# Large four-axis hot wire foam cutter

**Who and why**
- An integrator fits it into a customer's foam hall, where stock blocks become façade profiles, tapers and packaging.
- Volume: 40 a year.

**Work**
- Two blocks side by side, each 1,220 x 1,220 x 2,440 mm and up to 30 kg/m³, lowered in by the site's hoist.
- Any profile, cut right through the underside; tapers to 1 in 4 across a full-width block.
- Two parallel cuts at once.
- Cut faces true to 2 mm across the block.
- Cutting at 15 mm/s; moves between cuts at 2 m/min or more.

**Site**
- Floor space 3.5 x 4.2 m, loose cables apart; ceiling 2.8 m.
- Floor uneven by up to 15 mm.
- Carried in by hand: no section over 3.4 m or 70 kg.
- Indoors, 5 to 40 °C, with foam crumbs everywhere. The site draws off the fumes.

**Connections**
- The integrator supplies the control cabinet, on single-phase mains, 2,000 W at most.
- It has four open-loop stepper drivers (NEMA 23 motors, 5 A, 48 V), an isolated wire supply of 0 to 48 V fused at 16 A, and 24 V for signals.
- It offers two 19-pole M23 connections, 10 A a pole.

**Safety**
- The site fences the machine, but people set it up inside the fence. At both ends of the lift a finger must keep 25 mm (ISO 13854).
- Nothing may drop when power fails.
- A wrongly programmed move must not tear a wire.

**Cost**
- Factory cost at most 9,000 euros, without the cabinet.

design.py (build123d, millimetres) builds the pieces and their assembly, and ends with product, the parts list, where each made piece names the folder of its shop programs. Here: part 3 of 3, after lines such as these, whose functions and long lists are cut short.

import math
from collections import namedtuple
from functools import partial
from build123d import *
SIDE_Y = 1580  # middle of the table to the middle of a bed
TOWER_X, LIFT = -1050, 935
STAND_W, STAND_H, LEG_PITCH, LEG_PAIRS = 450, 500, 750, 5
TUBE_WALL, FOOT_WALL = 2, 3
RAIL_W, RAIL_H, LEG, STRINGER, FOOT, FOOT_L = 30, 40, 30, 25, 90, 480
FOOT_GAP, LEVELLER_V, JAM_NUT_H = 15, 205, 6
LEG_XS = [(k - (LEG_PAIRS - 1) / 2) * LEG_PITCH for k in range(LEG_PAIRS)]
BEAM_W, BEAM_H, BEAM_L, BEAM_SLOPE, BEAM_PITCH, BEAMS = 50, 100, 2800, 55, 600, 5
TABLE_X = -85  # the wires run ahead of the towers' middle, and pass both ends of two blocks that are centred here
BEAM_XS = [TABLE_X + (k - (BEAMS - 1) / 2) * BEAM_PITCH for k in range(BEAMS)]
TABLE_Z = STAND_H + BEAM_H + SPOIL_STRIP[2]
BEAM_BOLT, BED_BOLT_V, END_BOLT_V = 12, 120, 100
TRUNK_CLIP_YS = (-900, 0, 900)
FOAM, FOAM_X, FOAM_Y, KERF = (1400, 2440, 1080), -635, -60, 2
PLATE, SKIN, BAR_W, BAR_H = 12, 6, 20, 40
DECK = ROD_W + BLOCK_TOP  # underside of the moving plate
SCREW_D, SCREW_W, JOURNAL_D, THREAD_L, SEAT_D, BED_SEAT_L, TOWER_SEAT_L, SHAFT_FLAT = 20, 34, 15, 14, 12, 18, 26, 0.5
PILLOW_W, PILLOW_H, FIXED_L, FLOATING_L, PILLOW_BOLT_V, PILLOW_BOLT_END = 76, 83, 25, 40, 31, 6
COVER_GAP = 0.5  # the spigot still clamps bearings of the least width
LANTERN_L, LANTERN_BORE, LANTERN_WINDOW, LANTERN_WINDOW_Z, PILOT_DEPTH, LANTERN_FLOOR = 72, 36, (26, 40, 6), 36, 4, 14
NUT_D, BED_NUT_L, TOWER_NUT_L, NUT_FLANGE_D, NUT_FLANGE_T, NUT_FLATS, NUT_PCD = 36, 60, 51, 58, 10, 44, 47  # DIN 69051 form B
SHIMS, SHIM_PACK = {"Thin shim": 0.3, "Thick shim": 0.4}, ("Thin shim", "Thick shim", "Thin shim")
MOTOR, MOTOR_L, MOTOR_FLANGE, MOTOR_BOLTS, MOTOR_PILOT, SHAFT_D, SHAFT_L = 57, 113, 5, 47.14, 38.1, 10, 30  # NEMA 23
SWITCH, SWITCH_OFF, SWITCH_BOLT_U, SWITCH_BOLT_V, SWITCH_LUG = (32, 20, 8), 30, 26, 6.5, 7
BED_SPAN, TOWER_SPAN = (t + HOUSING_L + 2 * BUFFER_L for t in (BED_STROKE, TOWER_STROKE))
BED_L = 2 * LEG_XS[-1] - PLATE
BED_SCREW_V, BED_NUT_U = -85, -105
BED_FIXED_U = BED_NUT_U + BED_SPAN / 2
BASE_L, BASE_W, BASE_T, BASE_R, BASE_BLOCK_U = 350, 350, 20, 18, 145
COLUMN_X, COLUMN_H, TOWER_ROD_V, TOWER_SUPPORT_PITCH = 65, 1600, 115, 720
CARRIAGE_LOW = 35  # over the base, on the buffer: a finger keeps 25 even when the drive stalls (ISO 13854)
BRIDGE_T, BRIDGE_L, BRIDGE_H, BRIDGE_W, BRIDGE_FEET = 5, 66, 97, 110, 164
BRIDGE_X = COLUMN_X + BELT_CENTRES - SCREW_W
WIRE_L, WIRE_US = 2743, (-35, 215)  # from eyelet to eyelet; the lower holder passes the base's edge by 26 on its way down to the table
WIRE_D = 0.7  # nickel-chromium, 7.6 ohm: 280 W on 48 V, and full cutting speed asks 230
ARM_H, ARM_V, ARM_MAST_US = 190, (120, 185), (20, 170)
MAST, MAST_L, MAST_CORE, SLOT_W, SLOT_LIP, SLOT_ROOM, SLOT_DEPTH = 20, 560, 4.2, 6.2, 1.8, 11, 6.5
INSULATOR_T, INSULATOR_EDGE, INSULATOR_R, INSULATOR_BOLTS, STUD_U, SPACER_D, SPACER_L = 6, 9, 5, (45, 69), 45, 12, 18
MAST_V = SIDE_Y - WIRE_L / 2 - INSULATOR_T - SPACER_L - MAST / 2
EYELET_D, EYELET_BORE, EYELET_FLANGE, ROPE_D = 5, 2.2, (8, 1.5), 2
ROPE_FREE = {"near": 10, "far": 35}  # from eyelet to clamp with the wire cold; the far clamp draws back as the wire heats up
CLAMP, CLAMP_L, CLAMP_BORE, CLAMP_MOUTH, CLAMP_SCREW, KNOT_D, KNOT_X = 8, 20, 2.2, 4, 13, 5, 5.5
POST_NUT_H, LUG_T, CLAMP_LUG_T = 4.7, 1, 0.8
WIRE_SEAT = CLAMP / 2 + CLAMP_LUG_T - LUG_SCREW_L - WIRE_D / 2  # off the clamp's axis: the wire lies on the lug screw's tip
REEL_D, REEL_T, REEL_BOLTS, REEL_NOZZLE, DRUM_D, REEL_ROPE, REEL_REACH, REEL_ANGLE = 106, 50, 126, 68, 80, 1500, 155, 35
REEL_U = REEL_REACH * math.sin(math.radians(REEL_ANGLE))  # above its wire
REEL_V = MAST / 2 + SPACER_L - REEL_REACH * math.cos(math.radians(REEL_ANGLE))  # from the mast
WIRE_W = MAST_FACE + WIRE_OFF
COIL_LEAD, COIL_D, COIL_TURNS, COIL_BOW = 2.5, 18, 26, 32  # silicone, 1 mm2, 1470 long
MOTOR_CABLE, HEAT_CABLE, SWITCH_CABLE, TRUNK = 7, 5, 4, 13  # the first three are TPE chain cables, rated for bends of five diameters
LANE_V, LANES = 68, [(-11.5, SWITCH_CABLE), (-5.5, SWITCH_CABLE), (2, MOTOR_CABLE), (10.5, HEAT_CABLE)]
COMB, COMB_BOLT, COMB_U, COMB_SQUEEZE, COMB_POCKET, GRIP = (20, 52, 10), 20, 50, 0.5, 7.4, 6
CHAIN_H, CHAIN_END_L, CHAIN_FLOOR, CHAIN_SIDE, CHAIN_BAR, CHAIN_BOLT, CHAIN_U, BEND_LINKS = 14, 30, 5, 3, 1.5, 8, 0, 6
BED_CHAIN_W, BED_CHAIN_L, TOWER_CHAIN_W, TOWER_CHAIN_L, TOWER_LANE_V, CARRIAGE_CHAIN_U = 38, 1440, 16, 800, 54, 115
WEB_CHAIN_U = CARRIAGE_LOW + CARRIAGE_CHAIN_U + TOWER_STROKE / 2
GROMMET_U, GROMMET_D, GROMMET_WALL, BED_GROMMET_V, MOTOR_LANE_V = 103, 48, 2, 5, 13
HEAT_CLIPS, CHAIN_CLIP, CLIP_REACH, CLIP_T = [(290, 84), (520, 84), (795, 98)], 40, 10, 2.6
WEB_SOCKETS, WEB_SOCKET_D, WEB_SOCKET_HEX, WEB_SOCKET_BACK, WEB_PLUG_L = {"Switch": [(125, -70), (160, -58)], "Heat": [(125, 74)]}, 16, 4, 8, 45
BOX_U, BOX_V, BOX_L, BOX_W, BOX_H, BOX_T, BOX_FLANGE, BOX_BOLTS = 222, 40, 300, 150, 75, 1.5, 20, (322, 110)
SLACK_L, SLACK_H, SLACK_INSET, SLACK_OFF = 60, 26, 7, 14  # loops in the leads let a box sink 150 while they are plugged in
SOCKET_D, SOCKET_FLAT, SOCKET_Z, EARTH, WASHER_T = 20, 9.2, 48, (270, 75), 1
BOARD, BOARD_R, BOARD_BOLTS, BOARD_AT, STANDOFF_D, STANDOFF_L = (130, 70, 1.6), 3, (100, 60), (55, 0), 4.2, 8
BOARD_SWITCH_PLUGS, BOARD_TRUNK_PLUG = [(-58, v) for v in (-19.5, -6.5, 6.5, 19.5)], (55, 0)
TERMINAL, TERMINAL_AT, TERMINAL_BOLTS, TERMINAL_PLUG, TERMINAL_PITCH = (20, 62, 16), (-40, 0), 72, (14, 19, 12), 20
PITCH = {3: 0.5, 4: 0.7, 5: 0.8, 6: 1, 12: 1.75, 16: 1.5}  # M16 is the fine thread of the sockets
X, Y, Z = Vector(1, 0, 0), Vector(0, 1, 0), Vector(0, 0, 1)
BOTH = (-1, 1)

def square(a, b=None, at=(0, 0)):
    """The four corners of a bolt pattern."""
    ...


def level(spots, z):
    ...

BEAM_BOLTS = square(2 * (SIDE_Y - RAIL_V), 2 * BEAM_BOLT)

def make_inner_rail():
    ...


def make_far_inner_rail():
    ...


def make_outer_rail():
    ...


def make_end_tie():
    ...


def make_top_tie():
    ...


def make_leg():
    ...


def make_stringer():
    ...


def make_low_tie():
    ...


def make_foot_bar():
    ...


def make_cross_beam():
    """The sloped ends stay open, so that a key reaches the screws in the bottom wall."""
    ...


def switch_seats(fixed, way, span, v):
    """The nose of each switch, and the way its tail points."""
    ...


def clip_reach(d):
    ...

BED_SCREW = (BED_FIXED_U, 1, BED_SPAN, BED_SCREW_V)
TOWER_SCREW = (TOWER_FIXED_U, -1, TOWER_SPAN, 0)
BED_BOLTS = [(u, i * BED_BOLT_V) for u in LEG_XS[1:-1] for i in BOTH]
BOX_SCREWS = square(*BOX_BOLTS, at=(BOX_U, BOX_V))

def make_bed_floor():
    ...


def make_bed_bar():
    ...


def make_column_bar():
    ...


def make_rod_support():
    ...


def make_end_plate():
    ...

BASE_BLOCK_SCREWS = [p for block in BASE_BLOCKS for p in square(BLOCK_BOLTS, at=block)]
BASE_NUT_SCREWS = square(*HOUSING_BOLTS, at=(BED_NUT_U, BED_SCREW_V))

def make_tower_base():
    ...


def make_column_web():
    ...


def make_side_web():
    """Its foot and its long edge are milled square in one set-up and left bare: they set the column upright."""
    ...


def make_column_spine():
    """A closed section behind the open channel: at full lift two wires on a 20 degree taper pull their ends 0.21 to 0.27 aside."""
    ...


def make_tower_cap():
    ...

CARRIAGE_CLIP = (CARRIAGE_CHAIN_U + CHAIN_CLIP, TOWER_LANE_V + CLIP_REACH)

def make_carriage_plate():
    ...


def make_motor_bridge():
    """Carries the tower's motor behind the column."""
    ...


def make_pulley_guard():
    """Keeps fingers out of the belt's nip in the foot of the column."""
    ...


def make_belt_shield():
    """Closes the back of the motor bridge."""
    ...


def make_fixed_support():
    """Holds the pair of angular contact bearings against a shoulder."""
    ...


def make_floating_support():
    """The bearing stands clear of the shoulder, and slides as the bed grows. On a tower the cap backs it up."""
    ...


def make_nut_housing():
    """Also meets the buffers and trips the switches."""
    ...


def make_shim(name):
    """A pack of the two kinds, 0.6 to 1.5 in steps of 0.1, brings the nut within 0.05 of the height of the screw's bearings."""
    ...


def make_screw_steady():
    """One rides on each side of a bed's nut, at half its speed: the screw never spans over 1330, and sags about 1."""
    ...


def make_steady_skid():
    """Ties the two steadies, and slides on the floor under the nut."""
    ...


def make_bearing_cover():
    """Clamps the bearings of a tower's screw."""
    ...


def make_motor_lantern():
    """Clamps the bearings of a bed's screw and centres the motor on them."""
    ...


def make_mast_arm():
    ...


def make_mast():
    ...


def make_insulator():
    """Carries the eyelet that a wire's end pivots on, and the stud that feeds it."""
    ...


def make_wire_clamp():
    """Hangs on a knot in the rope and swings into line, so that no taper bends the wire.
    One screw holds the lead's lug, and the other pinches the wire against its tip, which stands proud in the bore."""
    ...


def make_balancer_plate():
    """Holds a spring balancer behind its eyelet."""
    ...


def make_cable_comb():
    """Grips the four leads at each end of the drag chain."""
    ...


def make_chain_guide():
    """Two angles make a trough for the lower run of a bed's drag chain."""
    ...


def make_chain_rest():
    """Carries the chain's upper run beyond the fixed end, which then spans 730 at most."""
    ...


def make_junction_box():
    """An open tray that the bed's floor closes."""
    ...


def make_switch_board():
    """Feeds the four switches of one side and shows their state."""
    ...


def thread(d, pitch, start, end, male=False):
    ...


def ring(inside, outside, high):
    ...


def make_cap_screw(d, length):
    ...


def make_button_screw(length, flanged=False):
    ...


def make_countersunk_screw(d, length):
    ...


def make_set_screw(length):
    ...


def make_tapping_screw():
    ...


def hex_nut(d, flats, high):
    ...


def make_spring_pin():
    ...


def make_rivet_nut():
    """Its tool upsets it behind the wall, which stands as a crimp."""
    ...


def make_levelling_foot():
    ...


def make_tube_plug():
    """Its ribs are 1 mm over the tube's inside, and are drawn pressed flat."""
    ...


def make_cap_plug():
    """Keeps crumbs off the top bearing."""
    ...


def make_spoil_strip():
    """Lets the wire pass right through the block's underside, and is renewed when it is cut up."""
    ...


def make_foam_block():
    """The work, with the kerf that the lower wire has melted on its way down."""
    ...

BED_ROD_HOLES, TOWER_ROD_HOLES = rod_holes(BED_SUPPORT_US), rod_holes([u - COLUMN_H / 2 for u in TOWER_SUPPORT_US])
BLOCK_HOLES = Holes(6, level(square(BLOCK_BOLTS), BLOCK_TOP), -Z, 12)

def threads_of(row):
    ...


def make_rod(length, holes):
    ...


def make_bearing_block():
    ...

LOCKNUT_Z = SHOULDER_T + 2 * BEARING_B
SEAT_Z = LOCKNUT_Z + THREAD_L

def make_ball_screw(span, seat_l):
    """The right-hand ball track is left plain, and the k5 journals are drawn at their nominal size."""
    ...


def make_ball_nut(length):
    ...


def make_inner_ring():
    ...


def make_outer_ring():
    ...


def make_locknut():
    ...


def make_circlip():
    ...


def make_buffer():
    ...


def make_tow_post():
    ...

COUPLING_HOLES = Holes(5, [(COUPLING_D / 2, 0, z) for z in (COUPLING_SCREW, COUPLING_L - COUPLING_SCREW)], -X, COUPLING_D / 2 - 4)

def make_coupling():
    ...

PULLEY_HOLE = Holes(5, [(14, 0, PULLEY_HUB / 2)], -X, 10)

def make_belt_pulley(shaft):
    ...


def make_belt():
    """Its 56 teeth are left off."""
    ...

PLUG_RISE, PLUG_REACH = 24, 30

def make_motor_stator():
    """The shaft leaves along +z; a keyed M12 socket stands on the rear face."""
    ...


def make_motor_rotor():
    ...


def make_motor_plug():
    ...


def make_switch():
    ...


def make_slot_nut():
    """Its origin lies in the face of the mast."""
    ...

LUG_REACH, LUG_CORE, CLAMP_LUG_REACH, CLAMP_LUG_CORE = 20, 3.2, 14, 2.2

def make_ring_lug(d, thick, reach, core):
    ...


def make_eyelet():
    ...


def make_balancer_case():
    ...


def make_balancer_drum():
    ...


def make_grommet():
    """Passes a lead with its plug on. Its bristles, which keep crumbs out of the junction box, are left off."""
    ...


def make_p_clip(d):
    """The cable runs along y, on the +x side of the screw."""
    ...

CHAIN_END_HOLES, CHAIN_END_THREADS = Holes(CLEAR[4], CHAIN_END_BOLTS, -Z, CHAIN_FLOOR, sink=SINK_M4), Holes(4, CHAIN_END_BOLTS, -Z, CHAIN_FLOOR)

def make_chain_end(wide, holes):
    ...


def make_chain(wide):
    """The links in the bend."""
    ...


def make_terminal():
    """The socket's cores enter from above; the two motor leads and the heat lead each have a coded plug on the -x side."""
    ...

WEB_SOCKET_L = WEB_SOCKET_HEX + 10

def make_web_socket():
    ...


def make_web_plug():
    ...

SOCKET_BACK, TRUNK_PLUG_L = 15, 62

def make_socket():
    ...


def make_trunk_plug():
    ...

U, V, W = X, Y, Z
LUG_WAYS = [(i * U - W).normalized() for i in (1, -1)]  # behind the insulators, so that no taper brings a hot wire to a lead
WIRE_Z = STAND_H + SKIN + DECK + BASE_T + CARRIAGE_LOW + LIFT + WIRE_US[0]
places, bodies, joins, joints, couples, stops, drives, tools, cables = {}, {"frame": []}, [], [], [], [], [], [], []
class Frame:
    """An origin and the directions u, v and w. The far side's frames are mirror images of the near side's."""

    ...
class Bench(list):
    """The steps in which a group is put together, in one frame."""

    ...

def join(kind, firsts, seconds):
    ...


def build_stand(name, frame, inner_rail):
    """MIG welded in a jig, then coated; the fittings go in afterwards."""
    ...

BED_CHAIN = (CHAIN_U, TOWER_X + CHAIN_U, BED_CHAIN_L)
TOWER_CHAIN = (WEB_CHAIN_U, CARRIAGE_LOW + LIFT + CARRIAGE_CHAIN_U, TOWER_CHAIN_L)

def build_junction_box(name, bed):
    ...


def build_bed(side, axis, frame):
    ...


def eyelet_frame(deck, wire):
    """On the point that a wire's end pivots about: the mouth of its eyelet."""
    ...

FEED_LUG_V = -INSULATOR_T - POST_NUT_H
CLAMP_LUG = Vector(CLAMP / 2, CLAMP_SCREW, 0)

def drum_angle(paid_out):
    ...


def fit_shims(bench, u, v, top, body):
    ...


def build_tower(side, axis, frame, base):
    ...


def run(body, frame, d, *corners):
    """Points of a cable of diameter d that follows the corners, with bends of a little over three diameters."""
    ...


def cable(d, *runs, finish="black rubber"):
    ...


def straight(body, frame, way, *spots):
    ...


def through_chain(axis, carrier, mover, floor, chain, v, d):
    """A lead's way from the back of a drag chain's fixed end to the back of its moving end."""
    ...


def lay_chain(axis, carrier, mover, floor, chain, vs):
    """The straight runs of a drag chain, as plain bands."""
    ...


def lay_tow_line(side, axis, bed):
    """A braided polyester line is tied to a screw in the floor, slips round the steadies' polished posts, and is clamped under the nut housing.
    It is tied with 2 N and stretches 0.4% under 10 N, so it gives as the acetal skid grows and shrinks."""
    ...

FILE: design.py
def lay_bed_cables(side, axis, bed, base):
    """The leads from one junction box to its bed, and to the plugs at the foot of its tower."""
    tower, box, over = f"{side} tower", Vector(BOX_U, BOX_V, STANDOFF_L - SKIN - BOX_H), 6  # over: a lead's height above a grommet's flange
    board, terminal = box + (*BOARD_AT, BOARD[2] + 7), box + (*TERMINAL_AT, TERMINAL[2] / 2)

    def from_terminal(k, u, v):
        """With a turn of slack along the box's walls; the heat lead's lies inside a motor lead's."""
        plug, nested = terminal + (-TERMINAL[0] / 2 - TERMINAL_PLUG[0], k * TERMINAL_PITCH, 0), SLACK_INSET * max(k, 0)
        front, back = BOX_U - BOX_L / 2 + SLACK_INSET + nested, plug.X + SLACK_OFF - nested
        wall = BOX_V + math.copysign(BOX_W / 2 - SLACK_INSET - nested, v - BOX_V)
        return [plug, *level([(front, plug.Y), (front, wall)], plug.Z), *level([(back, wall), (back, plug.Y), (u, v)], plug.Z + SLACK_H), (u, v, over)]

    def from_board(k, u, v):
        """With a bight of slack over the board."""
        plug = board + (*BOARD_SWITCH_PLUGS[k], 0)
        bight = plug + (SLACK_L, 0, SLACK_OFF)
        return [plug, plug + W * SLACK_OFF, bight, bight + W * SLACK_H, (u, v, bight.Z + SLACK_H), (u, v, over)]

    def to_tower(lane, start, rear, *onward):
        """Through the combs and the chain, and up round the rear edge of the base."""
        v, d = LANE_V + LANES[lane][0], LANES[lane][1]
        under = -BASE_T - d / 2
        cable(d, run("frame", bed, d, *start(GROMMET_U + 10, v), (GROMMET_U - 15, v, over)), straight("frame", bed, -U, *[(COMB_U - i * COMB[0] / 2, v, d / 2) for i in BOTH]),
              through_chain(axis, "frame", tower, bed, BED_CHAIN, v, d), run(tower, base, d, (COMB_U - COMB[0] / 2, v, under), (rear, v, under), (rear, v, 30), *onward))

    def to_plug(rear, u, v):
        return rear, (rear, v, u - 40), (rear, v, u), (COLUMN_X + SKIN + WEB_PLUG_L, v, u)

    # The bed's motor and switches
    low, tail = MOTOR_CABLE / 2 + 1, BED_FIXED_U + FIXED_L + COVER_GAP + LANTERN_L + MOTOR_L + PLUG_RISE
    along = [(GROMMET_U + 40, over), (GROMMET_U + 120, low), (tail - 150, low), (tail - 60, SCREW_W), (tail, SCREW_W)]
    cable(MOTOR_CABLE, run("frame", bed, MOTOR_CABLE, *from_terminal(-1, GROMMET_U - 5, MOTOR_LANE_V), *[(u, MOTOR_LANE_V, w) for u, w in along],
                           (tail, BED_SCREW_V + PLUG_REACH, SCREW_W)))
    for k, (u, v, way) in enumerate(switch_seats(*BED_SCREW)):
        cable(SWITCH_CABLE, run("frame", bed, SWITCH_CABLE, *from_board(k, GROMMET_U - way * 3, way * 2), (GROMMET_U - way * 35, 0, over), (GROMMET_U - way * 100, v, 3),
                                (u + way * SWITCH[0], v, 3)))
    # The tower's switches, motor and heat
    top = BRIDGE_H + MOTOR_L + PLUG_RISE
    for k, socket in enumerate(WEB_SOCKETS["Switch"]):
        to_tower(k, partial(from_board, k + 2), *to_plug(BASE_L / 2 + 13 + 6 * k, *socket))
    rear = BASE_L / 2 + 27
    to_tower(2, partial(from_terminal, 0), rear, (rear, 0, top - 50), (rear, 0, top), (BRIDGE_X + PLUG_REACH, 0, top))
    to_tower(3, partial(from_terminal, 1), *to_plug(rear, *WEB_SOCKETS["Heat"][0]))
    lay_chain(axis, "frame", tower, bed, BED_CHAIN, [LANE_V + i * (BED_CHAIN_W - CHAIN_H) / 2 for i in BOTH])
    # From the socket: eleven cores to the terminal block, six to the switch board, and the earth
    pins, plug = box + (BOX_L / 2 - SOCKET_BACK, 0, SOCKET_Z - STANDOFF_L), board + (*BOARD_TRUNK_PLUG, 0)
    for d, start, end in ((MOTOR_CABLE, pins + W * 4, terminal + W * TERMINAL[2] / 2), (SWITCH_CABLE, pins - W * 5, plug)):
        cable(d, run("frame", bed, d, start, (end.X, end.Y, start.Z), end))
    lug = Vector(EARTH[0] + LUG_REACH, EARTH[1], -SKIN - WASHER_T - LUG_CORE)
    pin = pins + V * 6
    slack = [pin - U * SLACK_L, pin + (V - U) * SLACK_L, *level([(pin.X, pin.Y + SLACK_L), (pin.X, lug.Y)], lug.Z)]
    cable(3, run("frame", bed, 3, pin, *slack, lug), finish="green plastic")


def lay_tower_cables(side, axis, column):
    """The leads from the sockets in one column's web to its switches and its wire holders."""
    tower, carriage, deck = f"{side} tower", f"{side} carriage", column.moved((CARRIAGE_LOW + LIFT, 0, 0))

    def from_socket(u, v, reach):
        return [(u, v, WEB_SOCKET_BACK - SKIN), (u, v, 22), (u + reach, v, 3.5)]

    (low, v, _), (high, _, _) = switch_seats(*TOWER_SCREW)
    upper, lower = from_socket(*WEB_SOCKETS["Switch"][0], 110), from_socket(*WEB_SOCKETS["Switch"][1], 60)
    cable(SWITCH_CABLE, run(tower, column, SWITCH_CABLE, *lower, (lower[-1][0], v, 3), (low + SWITCH[0], v, 3)))
    cable(SWITCH_CABLE, run(tower, column, SWITCH_CABLE, *upper, (upper[-1][0] + 50, v, 3), (high - SWITCH[0], v, 3)))
    # Heat: clipped up the web, down into the chain, over the carriage's notch to the upper stud, and on to the lower one
    w, loop, notch = HEAT_CABLE / 2 + 1, WEB_CHAIN_U + CHAIN_CLIP + 30, ARM_H + 6
    clipped = [(u + i * 15, v - CLIP_REACH, w) for u, v in HEAT_CLIPS for i in BOTH]
    studs = [Vector(wire + STUD_U, SIDE_Y - WIRE_L / 2 + FEED_LUG_V - LUG_CORE, WIRE_W) for wire in WIRE_US]
    first, second = ([stud + way * reach for reach in (LUG_REACH, 50, 78)] for stud, way in zip(studs, LUG_WAYS))
    cable(HEAT_CABLE, run(tower, column, HEAT_CABLE, *from_socket(*WEB_SOCKETS["Heat"][0], 110), *clipped, (loop, clipped[-1][1], w), (loop, TOWER_LANE_V, w),
                          (WEB_CHAIN_U + CHAIN_CLIP - 5, TOWER_LANE_V, w)),
          through_chain(axis, tower, carriage, column, TOWER_CHAIN, TOWER_LANE_V, HEAT_CABLE),
          run(carriage, deck, HEAT_CABLE, (CARRIAGE_CLIP[0] - 5, TOWER_LANE_V, DECK - w), (notch, TOWER_LANE_V, DECK - w), (notch, MAST_V - MAST, DECK - w), second[2], second[0]),
          finish="light grey plastic")
    cable(3, run(carriage, deck, 3, second[0], second[1], first[1], first[0]))
    lay_chain(axis, tower, carriage, column, TOWER_CHAIN, [TOWER_LANE_V])
    return [eyelet_frame(deck, wire) for wire in WIRE_US]


def coil(body, frame, start, end):
    """The turns of a coiled lead that bows out toward w between two points."""
    along, half = (start - end).normalized(), (start - end).length / 2
    out = (W - along * W.dot(along)).normalized()
    centre, sweep = (start + end) / 2 + out * math.sqrt(COIL_BOW ** 2 - half ** 2), math.pi - math.asin(half / COIL_BOW)
    points, across, count = [], along.cross(out), 4 * COIL_TURNS
    for k in range(1, count):
        bow, turn = sweep * (1 - 2 * k / count), k * math.pi / 2
        radial = out * math.cos(bow) + along * math.sin(bow)
        points += straight(body, frame, across * math.cos(turn) - radial * math.sin(turn),
                           centre + radial * COIL_BOW + (radial * math.cos(turn) + across * math.sin(turn)) * COIL_D / 2)
    return points


def lay_wires(eyes):
    """Each wire hangs between two clamps on cold aramid ropes, and takes its current from flexible leads that are screwed to the clamps.
    The far clamp stays out of a full-width block on tapers to 16 degrees, or to 20 with the block toward the near tower."""
    for k, pair in enumerate(zip(eyes["near"], eyes["far"]), 1):
        ends = []
        for side, eye, way in zip(eyes, pair, (V, -V)):
            carriage, clamp, back = f"{side} carriage", f"{side} clamp {k}", Vector(0, -INSULATOR_T - EYELET_FLANGE[1] - 3, 0)
            reel = Vector(REEL_U, REEL_V + MAST_V + WIRE_L / 2 - SIDE_Y, 0)
            to_drum = [reel + (Vector(0, -INSULATOR_T, 0) - reel).normalized() * reach for reach in (REEL_NOZZLE + 5, DRUM_D / 2) if side == "far"]
            free = ROPE_FREE[side]
            cable(ROPE_D, straight(clamp, eye, -V, (0, free + KNOT_X, 0), (0, free, 0)), run(carriage, eye, ROPE_D, (0, 0, 0), back, *to_drum), finish="#b8a24a plastic")
            stud, lug = Vector(STUD_U, POST_NUT_H + LUG_CORE, LUG_REACH), CLAMP_LUG + (CLAMP_LUG_CORE, free, CLAMP_LUG_REACH)
            between = coil(carriage, eye, stud + W * 24, lug + W * 30) if side == "far" else straight(carriage, eye, (lug - stud).normalized(), (stud + lug) / 2 + W * 22)
            cable(COIL_LEAD, straight(carriage, eye, W, stud), between, straight(clamp, eye, -W, lug))
            ends += straight(clamp, eye, way, *[(WIRE_SEAT, free + x, 0) for x in (CLAMP_L / 2, CLAMP_L)][::round(way.Y)])
        cable(WIRE_D, ends, finish="stainless steel")


TRUNK_SOCKET = (BOX_U + BOX_L / 2, BOX_V, SOCKET_Z - BOX_H - SKIN)


def lay_trunks(bench):
    """A trunk from each junction box to the electronics box."""
    world, x, y, z, floor = bench.frame, TRUNK_SOCKET[0] + TRUNK_PLUG_L, SIDE_Y - BOX_V, STAND_H - BOX_H + SOCKET_Z, TRUNK / 2
    turn, clips, under = x + 50, TABLE_X + clip_reach(TRUNK), STAND_H - TRUNK / 2 - 1
    behind, front = SIDE_Y + FOOT_L / 2 + 30, LEG_XS[0] - FOOT / 2 - 20
    for k, start in enumerate(([(x, -y, z), (turn, -y, z), (turn, 120 - y, z - 45), (turn, -1270, z - 45), (clips, -1020, under), (clips, 1020, under),
                                (120, 1260, 330), (120, behind + 14, 250), (120, behind + 14, floor)],
                               [(x, y, z), (turn, y, z), (turn, behind, 250), (turn, behind, floor)])):
        gap = 14 * (1 - k)
        end = (-2000, 1270 + 30 * (1 - k), 13)
        cable(TRUNK, run("frame", world, TRUNK, *start, (front - gap, behind + gap, floor), (front - 35 - gap, 1530 + gap, floor), (-1880, end[1], floor), (-1950, *end[1:]), end))
        bench.add("Trunk plug", [(end[0] - TRUNK_PLUG_L, *end[1:])], W, z=U)

def build_machine():
    world = Frame((0, 0, 0), X, Y, Z)
    bench, eyes = Bench("machine", world), {}
    sides = {side: world.moved((0, i * SIDE_Y, 0), v=-i * V) for side, i in (("near", -1), ("far", 1))}
    for (side, stand), inner_rail in zip(sides.items(), ("Inner rail", "Far inner rail")):
        bench.take(build_stand(f"{side} stand", stand, inner_rail))
    beams = bench.add("Cross beam", [(x, 0, STAND_H + BEAM_H / 2) for x in BEAM_XS], x=V, z=W)
    bench.add("Thread lock screw M6x16", [(x + b, a, STAND_H + TUBE_WALL) for x in BEAM_XS for a, b in BEAM_BOLTS])
    strips = bench.add("Spoil strip", [(x, 0, STAND_H + BEAM_H) for x in BEAM_XS], x=V, z=W)
    join("glue", strips, beams)
    for (side, stand), (along, up) in zip(sides.items(), ("XY", "UV")):
        bed, tower = stand.moved((0, 0, STAND_H + SKIN)), f"{side} tower"
        base = bed.moved((TOWER_X, 0, DECK + BASE_T))
        column = base.moved((COLUMN_X, 0, 0), u=W, w=-U)
        bench.frame = bed
        bench.take(build_bed(side, along, bed))
        bench.add("Flanged screw M6x20", level(BED_BOLTS, 0))
        bench.add("Thread lock screw M6x16", level(square(2 * LEG_XS[-1], 2 * END_BOLT_V), -SKIN - TUBE_WALL), -W)
        bench.frame = base
        fit_shims(bench, BED_NUT_U, BED_SCREW_V, -BASE_T, tower)
        bench.take(build_tower(side, up, column, base))
        bench.add("Button screw M6x30", level(BASE_BLOCK_SCREWS, 0), body=tower)
        bench.add("Button screw M6x35", level(BASE_NUT_SCREWS, 0), body=tower)
        bench.frame = column
        for kind, spots in WEB_SOCKETS.items():
            bench.add(f"{kind} plug", level(spots, -SKIN), -W, 30, tower)
        bench.frame = bed
        bench.take(build_junction_box(f"{side} junction box", bed), -W)  # last, once all its leads are plugged in
        bench.add("Cap screw M4x6", level(BOX_SCREWS, -SKIN - BOX_T), -W)
        bench.add("Trunk plug", [TRUNK_SOCKET], U, 30)
        lay_tow_line(side, along, bed)
        lay_bed_cables(side, along, bed, base)
        eyes[side] = lay_tower_cables(side, up, column)

    bench.frame = world
    bench.add("Trunk clip", [(TABLE_X, y, STAND_H) for y in TRUNK_CLIP_YS], -W, x=U, z=-W)
    bench.add("Tapping screw", [(TABLE_X, y, STAND_H - CLIP_T) for y in TRUNK_CLIP_YS], -W)
    lay_trunks(bench)
    join("rests", bench.add("Foam block", [(FOAM_X, FOAM_Y, TABLE_Z)], W, 1500, x=U, z=W) * 3, strips[:3])
    lay_wires(eyes)
    return list(bench), beams


def cut_to(x, y, u, v, seconds):
    """A move of all four axes; on a taper the balancers pay rope out."""
    turn = drum_angle(math.hypot(WIRE_L, x - u, y - v) - WIRE_L)
    return {"move": {"X": x, "Y": y, "U": u, "V": v, "balancer 1": turn, "balancer 2": turn}, "seconds": seconds}


def copies(name, piece):
    return [place * piece for place in places[name]]


def made(name, material, finish, **more):
    return {name: {"folder": name.lower().replace(" ", "_"), "material": material, "finish": finish, **more}}


def bought(what, material, finish, grams=None, **more):
    return {"bought": what, "material": material, "finish": finish, **({"grams": grams} if grams else {}), **more}


if __name__ == "__main__":
    order, beams = build_machine()
    assembly = Compound(children=[
        *copies("Foot bar", make_foot_bar()),  # Foot bar
        *copies("Leg", make_leg()),  # Leg
        *copies("Low tie", make_low_tie()),  # Low tie
        *copies("Stringer", make_stringer()),  # Stringer
        *copies("Inner rail", make_inner_rail()),  # Inner rail
        *copies("Far inner rail", make_far_inner_rail()),  # Far inner rail
        *copies("Outer rail", make_outer_rail()),  # Outer rail
        *copies("Top tie", make_top_tie()),  # Top tie
        *copies("End tie", make_end_tie()),  # End tie
        *copies("Cross beam", make_cross_beam()),  # Cross beam
        *copies("Bed floor", make_bed_floor()),  # Bed floor
        *copies("Bed bar", make_bed_bar()),  # Bed bar
        *copies("End plate", make_end_plate()),  # End plate
        *copies("Rod support", make_rod_support()),  # Rod support
        *copies("Tower base", make_tower_base()),  # Tower base
        *copies("Column web", make_column_web()),  # Column web
        *copies("Column bar", make_column_bar()),  # Column bar
        *copies("Side web", make_side_web()),  # Side web
        *copies("Column spine", make_column_spine()),  # Column spine
        *copies("Tower cap", make_tower_cap()),  # Tower cap
        *copies("Carriage plate", make_carriage_plate()),  # Carriage plate
        *copies("Motor bridge", make_motor_bridge()),  # Motor bridge
        *copies("Pulley guard", make_pulley_guard()),  # Pulley guard
        *copies("Belt shield", make_belt_shield()),  # Belt shield
        *copies("Fixed support", make_fixed_support()),  # Fixed support
        *copies("Floating support", make_floating_support()),  # Floating support
        *copies("Nut housing", make_nut_housing()),  # Nut housing
        *copies("Thin shim", make_shim("Thin shim")),  # Thin shim
        *copies("Thick shim", make_shim("Thick shim")),  # Thick shim
        *copies("Screw steady", make_screw_steady()),  # Screw steady
        *copies("Steady skid", make_steady_skid()),  # Steady skid
        *copies("Motor lantern", make_motor_lantern()),  # Motor lantern
        *copies("Bearing cover", make_bearing_cover()),  # Bearing cover
        *copies("Mast arm", make_mast_arm()),  # Mast arm
        *copies("Mast", make_mast()),  # Mast
        *copies("Insulator", make_insulator()),  # Insulator
        *copies("Wire clamp", make_wire_clamp()),  # Wire clamp
        *copies("Balancer plate", make_balancer_plate()),  # Balancer plate
        *copies("Cable comb", make_cable_comb()),  # Cable comb
        *copies("Chain guide", make_chain_guide()),  # Chain guide
        *copies("Chain rest", make_chain_rest()),  # Chain rest
        *copies("Junction box", make_junction_box()),  # Junction box
        *copies("Switch board", make_switch_board()),  # Switch board
        *copies("Foam block", make_foam_block()),  # Foam block
        *copies("Spoil strip", make_spoil_strip()),  # Spoil strip
        *copies("Bed rod", make_rod(BED_L, BED_ROD_HOLES)),  # Bed rod
        *copies("Column rod", make_rod(COLUMN_H, TOWER_ROD_HOLES)),  # Column rod
        *copies("Bearing block", make_bearing_block()),  # Bearing block
        *copies("Bed ball screw", make_ball_screw(BED_SPAN, BED_SEAT_L)),  # Bed ball screw
        *copies("Bed ball nut", make_ball_nut(BED_NUT_L)),  # Bed ball nut
        *copies("Tower ball screw", make_ball_screw(TOWER_SPAN, TOWER_SEAT_L)),  # Tower ball screw
        *copies("Tower ball nut", make_ball_nut(TOWER_NUT_L)),  # Tower ball nut
        *copies("Thrust bearing inner ring", make_inner_ring()),  # Thrust bearing inner ring
        *copies("Thrust bearing outer ring", make_outer_ring()),  # Thrust bearing outer ring
        *copies("End bearing inner ring", make_inner_ring()),  # End bearing inner ring
        *copies("End bearing outer ring", make_outer_ring()),  # End bearing outer ring
        *copies("Locknut", make_locknut()),  # Locknut
        *copies("Circlip", make_circlip()),  # Circlip
        *copies("Buffer", make_buffer()),  # Buffer
        *copies("Tow post", make_tow_post()),  # Tow post
        *copies("Coupling", make_coupling()),  # Coupling
        *copies("Screw pulley", make_belt_pulley(SEAT_D)),  # Screw pulley
        *copies("Motor pulley", make_belt_pulley(SHAFT_D)),  # Motor pulley
        *copies("Belt", make_belt()),  # Belt
        *copies("Motor stator", make_motor_stator()),  # Motor stator
        *copies("Motor rotor", make_motor_rotor()),  # Motor rotor
        *copies("Motor plug", make_motor_plug()),  # Motor plug
        *copies("Home and limit switch", make_switch()),  # Home and limit switch
        *copies("Spring balancer case", make_balancer_case()),  # Spring balancer case
        *copies("Spring balancer drum", make_balancer_drum()),  # Spring balancer drum
        *copies("Eyelet", make_eyelet()),  # Eyelet
        *copies("Spacer", ring(5.3, SPACER_D, SPACER_L)),  # Spacer
        *copies("Ring lug", make_ring_lug(5, LUG_T, LUG_REACH, LUG_CORE)),  # Ring lug
        *copies("Clamp lug", make_ring_lug(3, CLAMP_LUG_T, CLAMP_LUG_REACH, CLAMP_LUG_CORE)),  # Clamp lug
        *copies("Lead terminal", make_terminal()),  # Lead terminal
        *copies("Bed drag chain", make_chain(BED_CHAIN_W)),  # Bed drag chain
        *copies("Drag chain end", make_chain_end(BED_CHAIN_W, CHAIN_END_HOLES)),  # Drag chain end
        *copies("Drag chain moving end", make_chain_end(BED_CHAIN_W, CHAIN_END_THREADS)),  # Drag chain moving end
        *copies("Tower drag chain", make_chain(TOWER_CHAIN_W)),  # Tower drag chain
        *copies("Tower chain end", make_chain_end(TOWER_CHAIN_W, CHAIN_END_HOLES)),  # Tower chain end
        *copies("Tower chain moving end", make_chain_end(TOWER_CHAIN_W, CHAIN_END_HOLES)),  # Tower chain moving end
        *copies("Lead clip", make_p_clip(HEAT_CABLE)),  # Lead clip
        *copies("Trunk clip", make_p_clip(TRUNK)),  # Trunk clip
        *copies("Motor lead clip", make_p_clip(MOTOR_CABLE)),  # Motor lead clip
        *copies("Switch lead clip", make_p_clip(SWITCH_CABLE)),  # Switch lead clip
        *copies("Cable grommet", make_grommet()),  # Cable grommet
        *copies("Heat socket", make_web_socket()),  # Heat socket
        *copies("Switch socket", make_web_socket()),  # Switch socket
        *copies("Heat plug", make_web_plug()),  # Heat plug
        *copies("Switch plug", make_web_plug()),  # Switch plug
        *copies("Socket", make_socket()),  # Socket
        *copies("Socket nut", hex_nut(SOCKET_D, 24, 4)),  # Socket nut
        *copies("Trunk plug", make_trunk_plug()),  # Trunk plug
        *copies("Standoff", ring(3, STANDOFF_D, STANDOFF_L)),  # Standoff
        *copies("Levelling foot", make_levelling_foot()),  # Levelling foot
        *copies("Jam nut", hex_nut(12, 18, JAM_NUT_H)),  # Jam nut
        *copies("Weld nut", hex_nut(12, 19, 10)),  # Weld nut
        *copies("Tube plug", make_tube_plug()),  # Tube plug
        *copies("Cap plug", make_cap_plug()),  # Cap plug
        *copies("Spring pin", make_spring_pin()),  # Spring pin
        *copies("Rivet nut", make_rivet_nut()),  # Rivet nut
        *copies("Slot nut", make_slot_nut()),  # Slot nut
        *copies("Post nut", hex_nut(5, 8, POST_NUT_H)),  # Post nut
        *copies("Nut M4", hex_nut(4, 7, 3.2)),  # Nut M4
        *copies("Serrated washer", ring(5.3, 10, WASHER_T)),  # Serrated washer
        *copies("Thread lock set screw", make_set_screw(8)),  # Thread lock set screw
        *copies("Tapping screw", make_tapping_screw()),  # Tapping screw
        *copies("Cap screw M3x4", make_cap_screw(3, 4)),  # Cap screw M3x4
        *copies("Cap screw M3x6", make_cap_screw(3, 6)),  # Cap screw M3x6
        *copies("Cap screw M3x12", make_cap_screw(3, 12)),  # Cap screw M3x12
        *copies("Cap screw M4x6", make_cap_screw(4, 6)),  # Cap screw M4x6
        *copies("Cap screw M4x8", make_cap_screw(4, 8)),  # Cap screw M4x8
        *copies("Cap screw M4x12", make_cap_screw(4, 12)),  # Cap screw M4x12
        *copies("Cap screw M4x25", make_cap_screw(4, 25)),  # Cap screw M4x25
        *copies("Cap screw M4x30", make_cap_screw(4, 30)),  # Cap screw M4x30
        *copies("Cap screw M5x8", make_cap_screw(5, 8)),  # Cap screw M5x8
        *copies("Cap screw M5x10", make_cap_screw(5, 10)),  # Cap screw M5x10
        *copies("Cap screw M5x12", make_cap_screw(5, 12)),  # Cap screw M5x12
        *copies("Cap screw M5x25", make_cap_screw(5, 25)),  # Cap screw M5x25
        *copies("Cap screw M5x30", make_cap_screw(5, 30)),  # Cap screw M5x30
        *copies("Cap screw M6x20", make_cap_screw(6, 20)),  # Cap screw M6x20
        *copies("Cap screw M6x25", make_cap_screw(6, 25)),  # Cap screw M6x25
        *copies("Cap screw M6x75", make_cap_screw(6, 75)),  # Cap screw M6x75
        *copies("Thread lock screw M6x16", make_button_screw(16, flanged=True)),  # Thread lock screw M6x16
        *copies("Flanged screw M6x20", make_button_screw(20, flanged=True)),  # Flanged screw M6x20
        *copies("Button screw M6x20", make_button_screw(20)),  # Button screw M6x20
        *copies("Button screw M6x25", make_button_screw(25)),  # Button screw M6x25
        *copies("Button screw M6x30", make_button_screw(30)),  # Button screw M6x30
        *copies("Button screw M6x35", make_button_screw(35)),  # Button screw M6x35
        *copies("Black screw M6x20", make_button_screw(20)),  # Black screw M6x20
        *copies("Black screw M6x25", make_button_screw(25)),  # Black screw M6x25
        *copies("Countersunk screw M4x10", make_countersunk_screw(4, 10)),  # Countersunk screw M4x10
        *copies("Countersunk screw M4x16", make_countersunk_screw(4, 16)),  # Countersunk screw M4x16
        *copies("Painted screw M6x25", make_countersunk_screw(6, 25)),  # Painted screw M6x25
    ])

    STEEL, ALLOY, PROFILE, SHAFT = "mild steel S235", "aluminium 6061-T6", "aluminium 6063-T6", "hardened shaft steel"
    BLACK, RED, BRIGHT_RED, DARK_RED = "#161818 paint", "#5e151c paint", "#7c2426 paint", "#3c1418 paint"
    SCREW_THREAD = [thread(JOURNAL_D, 1, (0, 0, SEAT_Z), (0, 0, LOCKNUT_Z - 1), male=True)]
    BED_UNIT, TOWER_UNIT = "ball screw SFU2010 C7, 20 x 10, ends machined, with nut", "ball screw SFU2005 C7, 20 x 5, ends machined, with nut"
    STEPPER, REEL = "NEMA 23 stepper motor, 4.5 N m, 5 A, 48 V, 113 long", "spring balancer 2 to 3 kg, wall mounted, with 1.6 m of aramid rope"
    THRUST = "angular contact ball bearing 7002 2RS, 15 x 32 x 9"
    M12 = {"Heat": "L-coded, 16 A", "Switch": "A-coded, 4 poles, 4 A"}
    PARTED = TABLE_Z - WIRE_Z - 2  # the lower wire is through the block, and in the spoil strips

    product = {
        "name": "Large four-axis CNC hot wire foam cutter",
        "yearly": 40,
        "pieces": {
            **{k: v for name in ("Foot bar", "Leg", "Low tie", "Stringer", "Inner rail", "Far inner rail", "Outer rail", "Top tie", "End tie", "Cross beam", "Motor bridge")
               for k, v in made(name, STEEL, BLACK).items()},
            **{k: v for name in ("Bed floor", "Bed bar", "Tower base", "Column web", "Column bar", "Side web", "Tower cap") for k, v in made(name, ALLOY, RED).items()},
            **{k: v for name in ("Fixed support", "Floating support", "Nut housing", "Motor lantern", "Bearing cover") for k, v in made(name, ALLOY, "black anodised").items()},
            **{k: v for name in ("Column spine", "Chain guide", "Chain rest") for k, v in made(name, PROFILE, RED).items()},
            **{k: v for name in ("Screw steady", "Steady skid") for k, v in made(name, "acetal (POM)", "black plastic").items()},
            **{k: v for name in SHIMS for k, v in made(name, "stainless steel 304", "stainless steel").items()},
            **made("End plate", ALLOY, BRIGHT_RED),
            **made("Carriage plate", ALLOY, BRIGHT_RED),
            **made("Mast arm", ALLOY, DARK_RED),
            **made("Rod support", PROFILE, "aluminium"),
            **made("Mast", PROFILE, "aluminium"),
            **made("Insulator", "phenolic laminate", "#9a7d5e plastic"),
            **made("Wire clamp", "brass C360", "brass"),
            **made("Balancer plate", ALLOY, DARK_RED),
            **made("Cable comb", "PA12", "black plastic"),
            **made("Junction box", "steel DC01", BLACK),
            **made("Pulley guard", "steel DC01", RED),
            **made("Belt shield", "steel DC01", BLACK),
            **made("Switch board", "FR4", "green plastic"),
            "Foam block": bought("EPS foam block, 21 kg/m3", "foam", "#d9cfcc plastic", 77500, prop=True),
            "Spoil strip": bought("self-adhesive strip of hard graphite EPS, 45 x 65 x 2440", "foam", "#1c1e1e plastic", 220),
            "Bed rod": bought("linear shaft 20 h6, hardened and ground, tapped M6", SHAFT, "chrome", threads=threads_of(BED_ROD_HOLES)),
            "Column rod": bought("linear shaft 20 h6 x 1598, hardened and ground, tapped M6", SHAFT, "chrome", threads=threads_of(TOWER_ROD_HOLES)),
            "Bearing block": bought("open linear ball bushing block SBR20UU", ALLOY, "aluminium", 200, threads=threads_of(BLOCK_HOLES)),
            "Bed ball screw": bought(BED_UNIT, SHAFT, "blackened steel", 6100, threads=SCREW_THREAD),
            "Bed ball nut": bought(BED_UNIT, SHAFT, "steel", 320),
            "Tower ball screw": bought(TOWER_UNIT, SHAFT, "blackened steel", 3260, threads=SCREW_THREAD),
            "Tower ball nut": bought(TOWER_UNIT, SHAFT, "steel", 310),
            "Thrust bearing inner ring": bought(THRUST, "bearing steel 100Cr6", "steel", 9),
            "Thrust bearing outer ring": bought(THRUST, "bearing steel 100Cr6", "steel", 22),
            "End bearing inner ring": {"bought": "BEARING 6002"},
            "End bearing outer ring": {"bought": "BEARING 6002"},
            "Locknut": bought("self-locking bearing locknut GUK M15x1", "steel C45", "zinc steel", threads=[thread(JOURNAL_D, 1, (0, 0, 0), (0, 0, 8.6))]),
            "Circlip": bought("circlip DIN 471 15 x 1", "spring steel", "blackened steel", flexible=True),
            "Buffer": bought("polyurethane buffer 25 x 30, 90 Shore A, with M6 stud", "TPU", "black rubber", 25, threads=[thread(6, 1, (0, 0, 0), (0, 0, -15), male=True)]),
            "Tow post": bought("grooved cord guide 18 x 4 for M4, polished", "stainless steel 304", "stainless steel"),
            "Coupling": bought("jaw coupling 30 x 40, bores 12 and 10, 7.4 N m", ALLOY, "aluminium", 60, threads=threads_of(COUPLING_HOLES)),
            "Screw pulley": bought("toothed pulley HTD 5M, 24 teeth, 15 wide, bore 12", ALLOY, "black anodised", threads=threads_of(PULLEY_HOLE)),
            "Motor pulley": bought("toothed pulley HTD 5M, 24 teeth, 15 wide, bore 10", ALLOY, "black anodised", threads=threads_of(PULLEY_HOLE)),
            "Belt": bought("toothed belt HTD 280-5M, 15 wide", "rubber CR", "black rubber", 16),
            "Motor stator": bought(STEPPER, "electrical steel M400-50A", "black paint", 1250, threads=[thread(12, 1, (0, 0, -MOTOR_L), (0, 0, -MOTOR_L - 10), male=True)]),
            "Motor rotor": bought(STEPPER, "steel C45", "steel", 550),
            "Motor plug": bought("angled M12 plug, T-coded, 4 poles, 12 A", "PA6-GF30", "black plastic", 25, threads=[thread(12, 1, (0, 0, 1), (0, 0, 10))]),
            "Home and limit switch": bought("flat inductive proximity switch 32 x 20 x 8, 5 mm on all metals, PNP NC, 24 V", "ABS", "dark grey plastic", 20),
            "Spring balancer case": bought(REEL, "PA6-GF30", "black plastic", 300),
            "Spring balancer drum": bought(REEL, "PA6-GF30", "black plastic", 400),
            "Eyelet": bought("flanged ceramic eyelet 5 x 6, bore 2.2, polished", "ceramic", "white plastic"),
            "Spacer": bought("round spacer 12 x 18 for M5", ALLOY, "black anodised"),
            "Ring lug": bought("crimp ring lug M5, to 4 mm2", "copper", "tin"),
            "Clamp lug": bought("crimp ring lug M3, to 1.5 mm2", "copper", "tin"),
            "Lead terminal": bought("pluggable terminal block, 12 poles, 2.5 mm2, 16 A, with three coded plugs and a bridge", "PA6 V0", "green plastic", 45),
            **{name: bought("drag chain 11 x 32, R38, 1440 long, bars that snap open, with fixed end", "PA6-GF30", "black plastic") for name in ("Bed drag chain", "Drag chain end")},
            **{name: bought("drag chain 11 x 10, R38, 800 long, bars that snap open, with fixed end", "PA6-GF30", "black plastic") for name in ("Tower drag chain", "Tower chain end")},
            "Drag chain moving end": bought("end bracket of a drag chain 11 x 32, with M4 inserts", "PA6-GF30", "black plastic", threads=threads_of(CHAIN_END_THREADS)),
            "Tower chain moving end": bought("end bracket of a drag chain 11 x 10", "PA6-GF30", "black plastic"),
            "Lead clip": bought("P-clip for 5 mm cable", "PA6", "black plastic"),
            "Trunk clip": bought("P-clip for 13 mm cable", "PA6", "black plastic"),
            "Motor lead clip": bought("P-clip for 7 mm cable", "PA6", "black plastic"),
            "Switch lead clip": bought("P-clip for 4 mm cable", "PA6", "black plastic"),
            "Cable grommet": bought("brush grommet for a 48 mm hole", "TPE", "black rubber"),
            **{f"{kind} socket": bought(f"M12 panel socket, {rating}", "brass C360", "nickel", 20, threads=[
                thread(WEB_SOCKET_D, PITCH[WEB_SOCKET_D], (0, 0, 0), (0, 0, -WEB_SOCKET_BACK), male=True),
                thread(12, 1, (0, 0, WEB_SOCKET_HEX), (0, 0, WEB_SOCKET_L), male=True)]) for kind, rating in M12.items()},
            **{f"{kind} plug": bought(f"straight M12 plug, {rating}", "PA6-GF30", "black plastic", 20,
                                      threads=[thread(12, 1, (0, 0, WEB_SOCKET_HEX + 1), (0, 0, WEB_SOCKET_L))]) for kind, rating in M12.items()},
            "Socket": bought("M23 panel socket, keyed, 19 poles, 10 A", "brass C360", "nickel", 45,
                             threads=[thread(SOCKET_D, 1.5, (0, 0, 0), (0, 0, -SOCKET_BACK), male=True), thread(23, 1, (0, 0, 3), (0, 0, 17), male=True)]),
            "Socket nut": bought("panel nut M20x1.5", "brass C360", "nickel", threads=[thread(SOCKET_D, 1.5, (0, 0, 0), (0, 0, 4))]),
            "Trunk plug": bought("M23 cable plug, keyed, 19 poles, 10 A", "brass C360", "dark grey plastic", 90, threads=[thread(23, 1, (0, 0, 7), (0, 0, 17))]),
            "Standoff": {"bought": "STANDOFF M3x8"},
            "Levelling foot": bought("levelling foot M12 x 40, pad 50", STEEL, "blackened steel", threads=[thread(12, 1.75, (0, 0, 8.5), (0, 0, 48.5), male=True)]),
            "Jam nut": {"bought": "ISO4035 M12", "finish": "blackened steel"},
            "Weld nut": bought("weld nut DIN 929 M12", STEEL, "steel", threads=[thread(12, 1.75, (0, 0, 0), (0, 0, 10))]),
            "Tube plug": bought("ribbed plug for 90 x 90 tube", "LDPE", "black plastic"),
            "Cap plug": bought("domed snap-in plug for a 28 mm hole", "LDPE", "black plastic"),
            "Spring pin": bought("slotted spring pin ISO 8752 6 x 16", "spring steel", "blackened steel"),
            "Rivet nut": bought("countersunk rivet nut M6", "cold-heading steel C10C", "zinc steel", threads=[thread(6, 1, (0, 0, -5), (0, 0, -13))]),
            "Slot nut": bought("slot nut M5 for a 6 mm slot", STEEL, "zinc steel", threads=[thread(5, 0.8, (0, 0, -0.6), (0, 0, -5.4))]),
            "Nut M4": {"bought": "ISO4032 M4"},
            "Post nut": {"bought": "ISO4032 M5"},
            "Serrated washer": bought("serrated lock washer DIN 6798 A M5", "spring steel", "zinc steel"),
            "Thread lock set screw": {"bought": "ISO4026 M5x8"},  # with a dry locking patch, as it turns and reverses
            "Tapping screw": {"bought": "TAPPING 4.2x13"},
            **{f"Cap screw {size}": {"bought": f"ISO4762 {size}"}
               for size in ("M3x4", "M3x6", "M3x12", "M4x6", "M4x8", "M4x12", "M4x25", "M4x30", "M5x8", "M5x10", "M5x12", "M5x25", "M5x30", "M6x20", "M6x25", "M6x75")},
            **{f"Button screw {size}": {"bought": f"ISO7380 {size}", "finish": "zinc steel"} for size in ("M6x20", "M6x25", "M6x30", "M6x35")},
            **{f"Black screw {size}": {"bought": f"ISO7380 {size}", "finish": "blackened steel"} for size in ("M6x20", "M6x25")},
            **{f"{kind} screw M6x{length}": bought(f"flanged button head screw ISO 7380-2 M6x{length}, with a dry locking patch", "steel 42CrMo4", "zinc steel",
                                                   threads=[thread(6, 1, (0, 0, 0), (0, 0, -length), male=True)]) for kind, length in (("Thread lock", 16), ("Flanged", 20))},
            **{f"Countersunk screw {size}": {"bought": f"ISO10642 {size}"} for size in ("M4x10", "M4x16")},
            "Painted screw M6x25": {"bought": "ISO10642 M6x25", "finish": BRIGHT_RED},
        },
        "bodies": bodies,
        "joins": joins,
        "joints": joints,
        "stops": stops,
        "couples": couples,
        "drives": drives,
        "tools": tools,
        # The electronics box stands on its own, on fused and earthed 110 or 220 V, 2000 W, and is left out. Its rails, through one trunk a side:
        #   48 V, 12.5 A from the motor supply: four stepper drivers of 5 A a phase (X, Y, U, V), each through four cores of 1 mm2 and a plug
        #     of the terminal block to its motor.
        #   0 to 48 V from the isolated 1500 W wire supply, fused at 16 A: out by three cores, bridged on the terminal block, and the near heat
        #     lead (2.5 mm2), through the wires in parallel (6 A each), and back by the far lead and three cores. A drop in this current halts the axes.
        #   24 V, 0.5 A from the logic supply: six cores to each switch board, whose four switches go to the breakout board's opto inputs.
        #   Earth: one core of each trunk ends on a screw of its own in the bed's floor. That makes 18 cores on 19 poles.
        #   The latching stop button is on that box: it drops the contactor ahead of the motor and wire supplies, and signals the PC.
        #   There are no brakes, encoders or fans; unpowered, the heavier carriage asks 0.042 N m of its motor's 0.1 N m of detent torque.
        "cables": cables,
        "order": order,
        "show": [
            cut_to(0, PARTED, 0, PARTED, 1.3),  # parts a slab off
            cut_to(450, -600, 450, -600, 0.8),
            cut_to(950, -400, 650, -650, 0.9),  # a taper
            cut_to(1450, -300, 1450, -300, 0.9),  # out at the back
            cut_to(1450, 250, 1450, 250, 0.7),
            cut_to(0, 250, 0, 250, 1.3),  # home over the top
            cut_to(0, 0, 0, 0, 0.5),
        ],
        "carries": [{"on": beams, "newtons": 2130}],  # two blocks of the densest foam
        # The volts are those in the trunks, and the watts those that the electronics box takes from the mains at most
        "spec": {"grams": 336500, "volts": 48, "watts": 2000, "mates": [["Motor lantern-1", "NEMA 23"], ["Motor bridge-1", "NEMA 23"]]},
    }
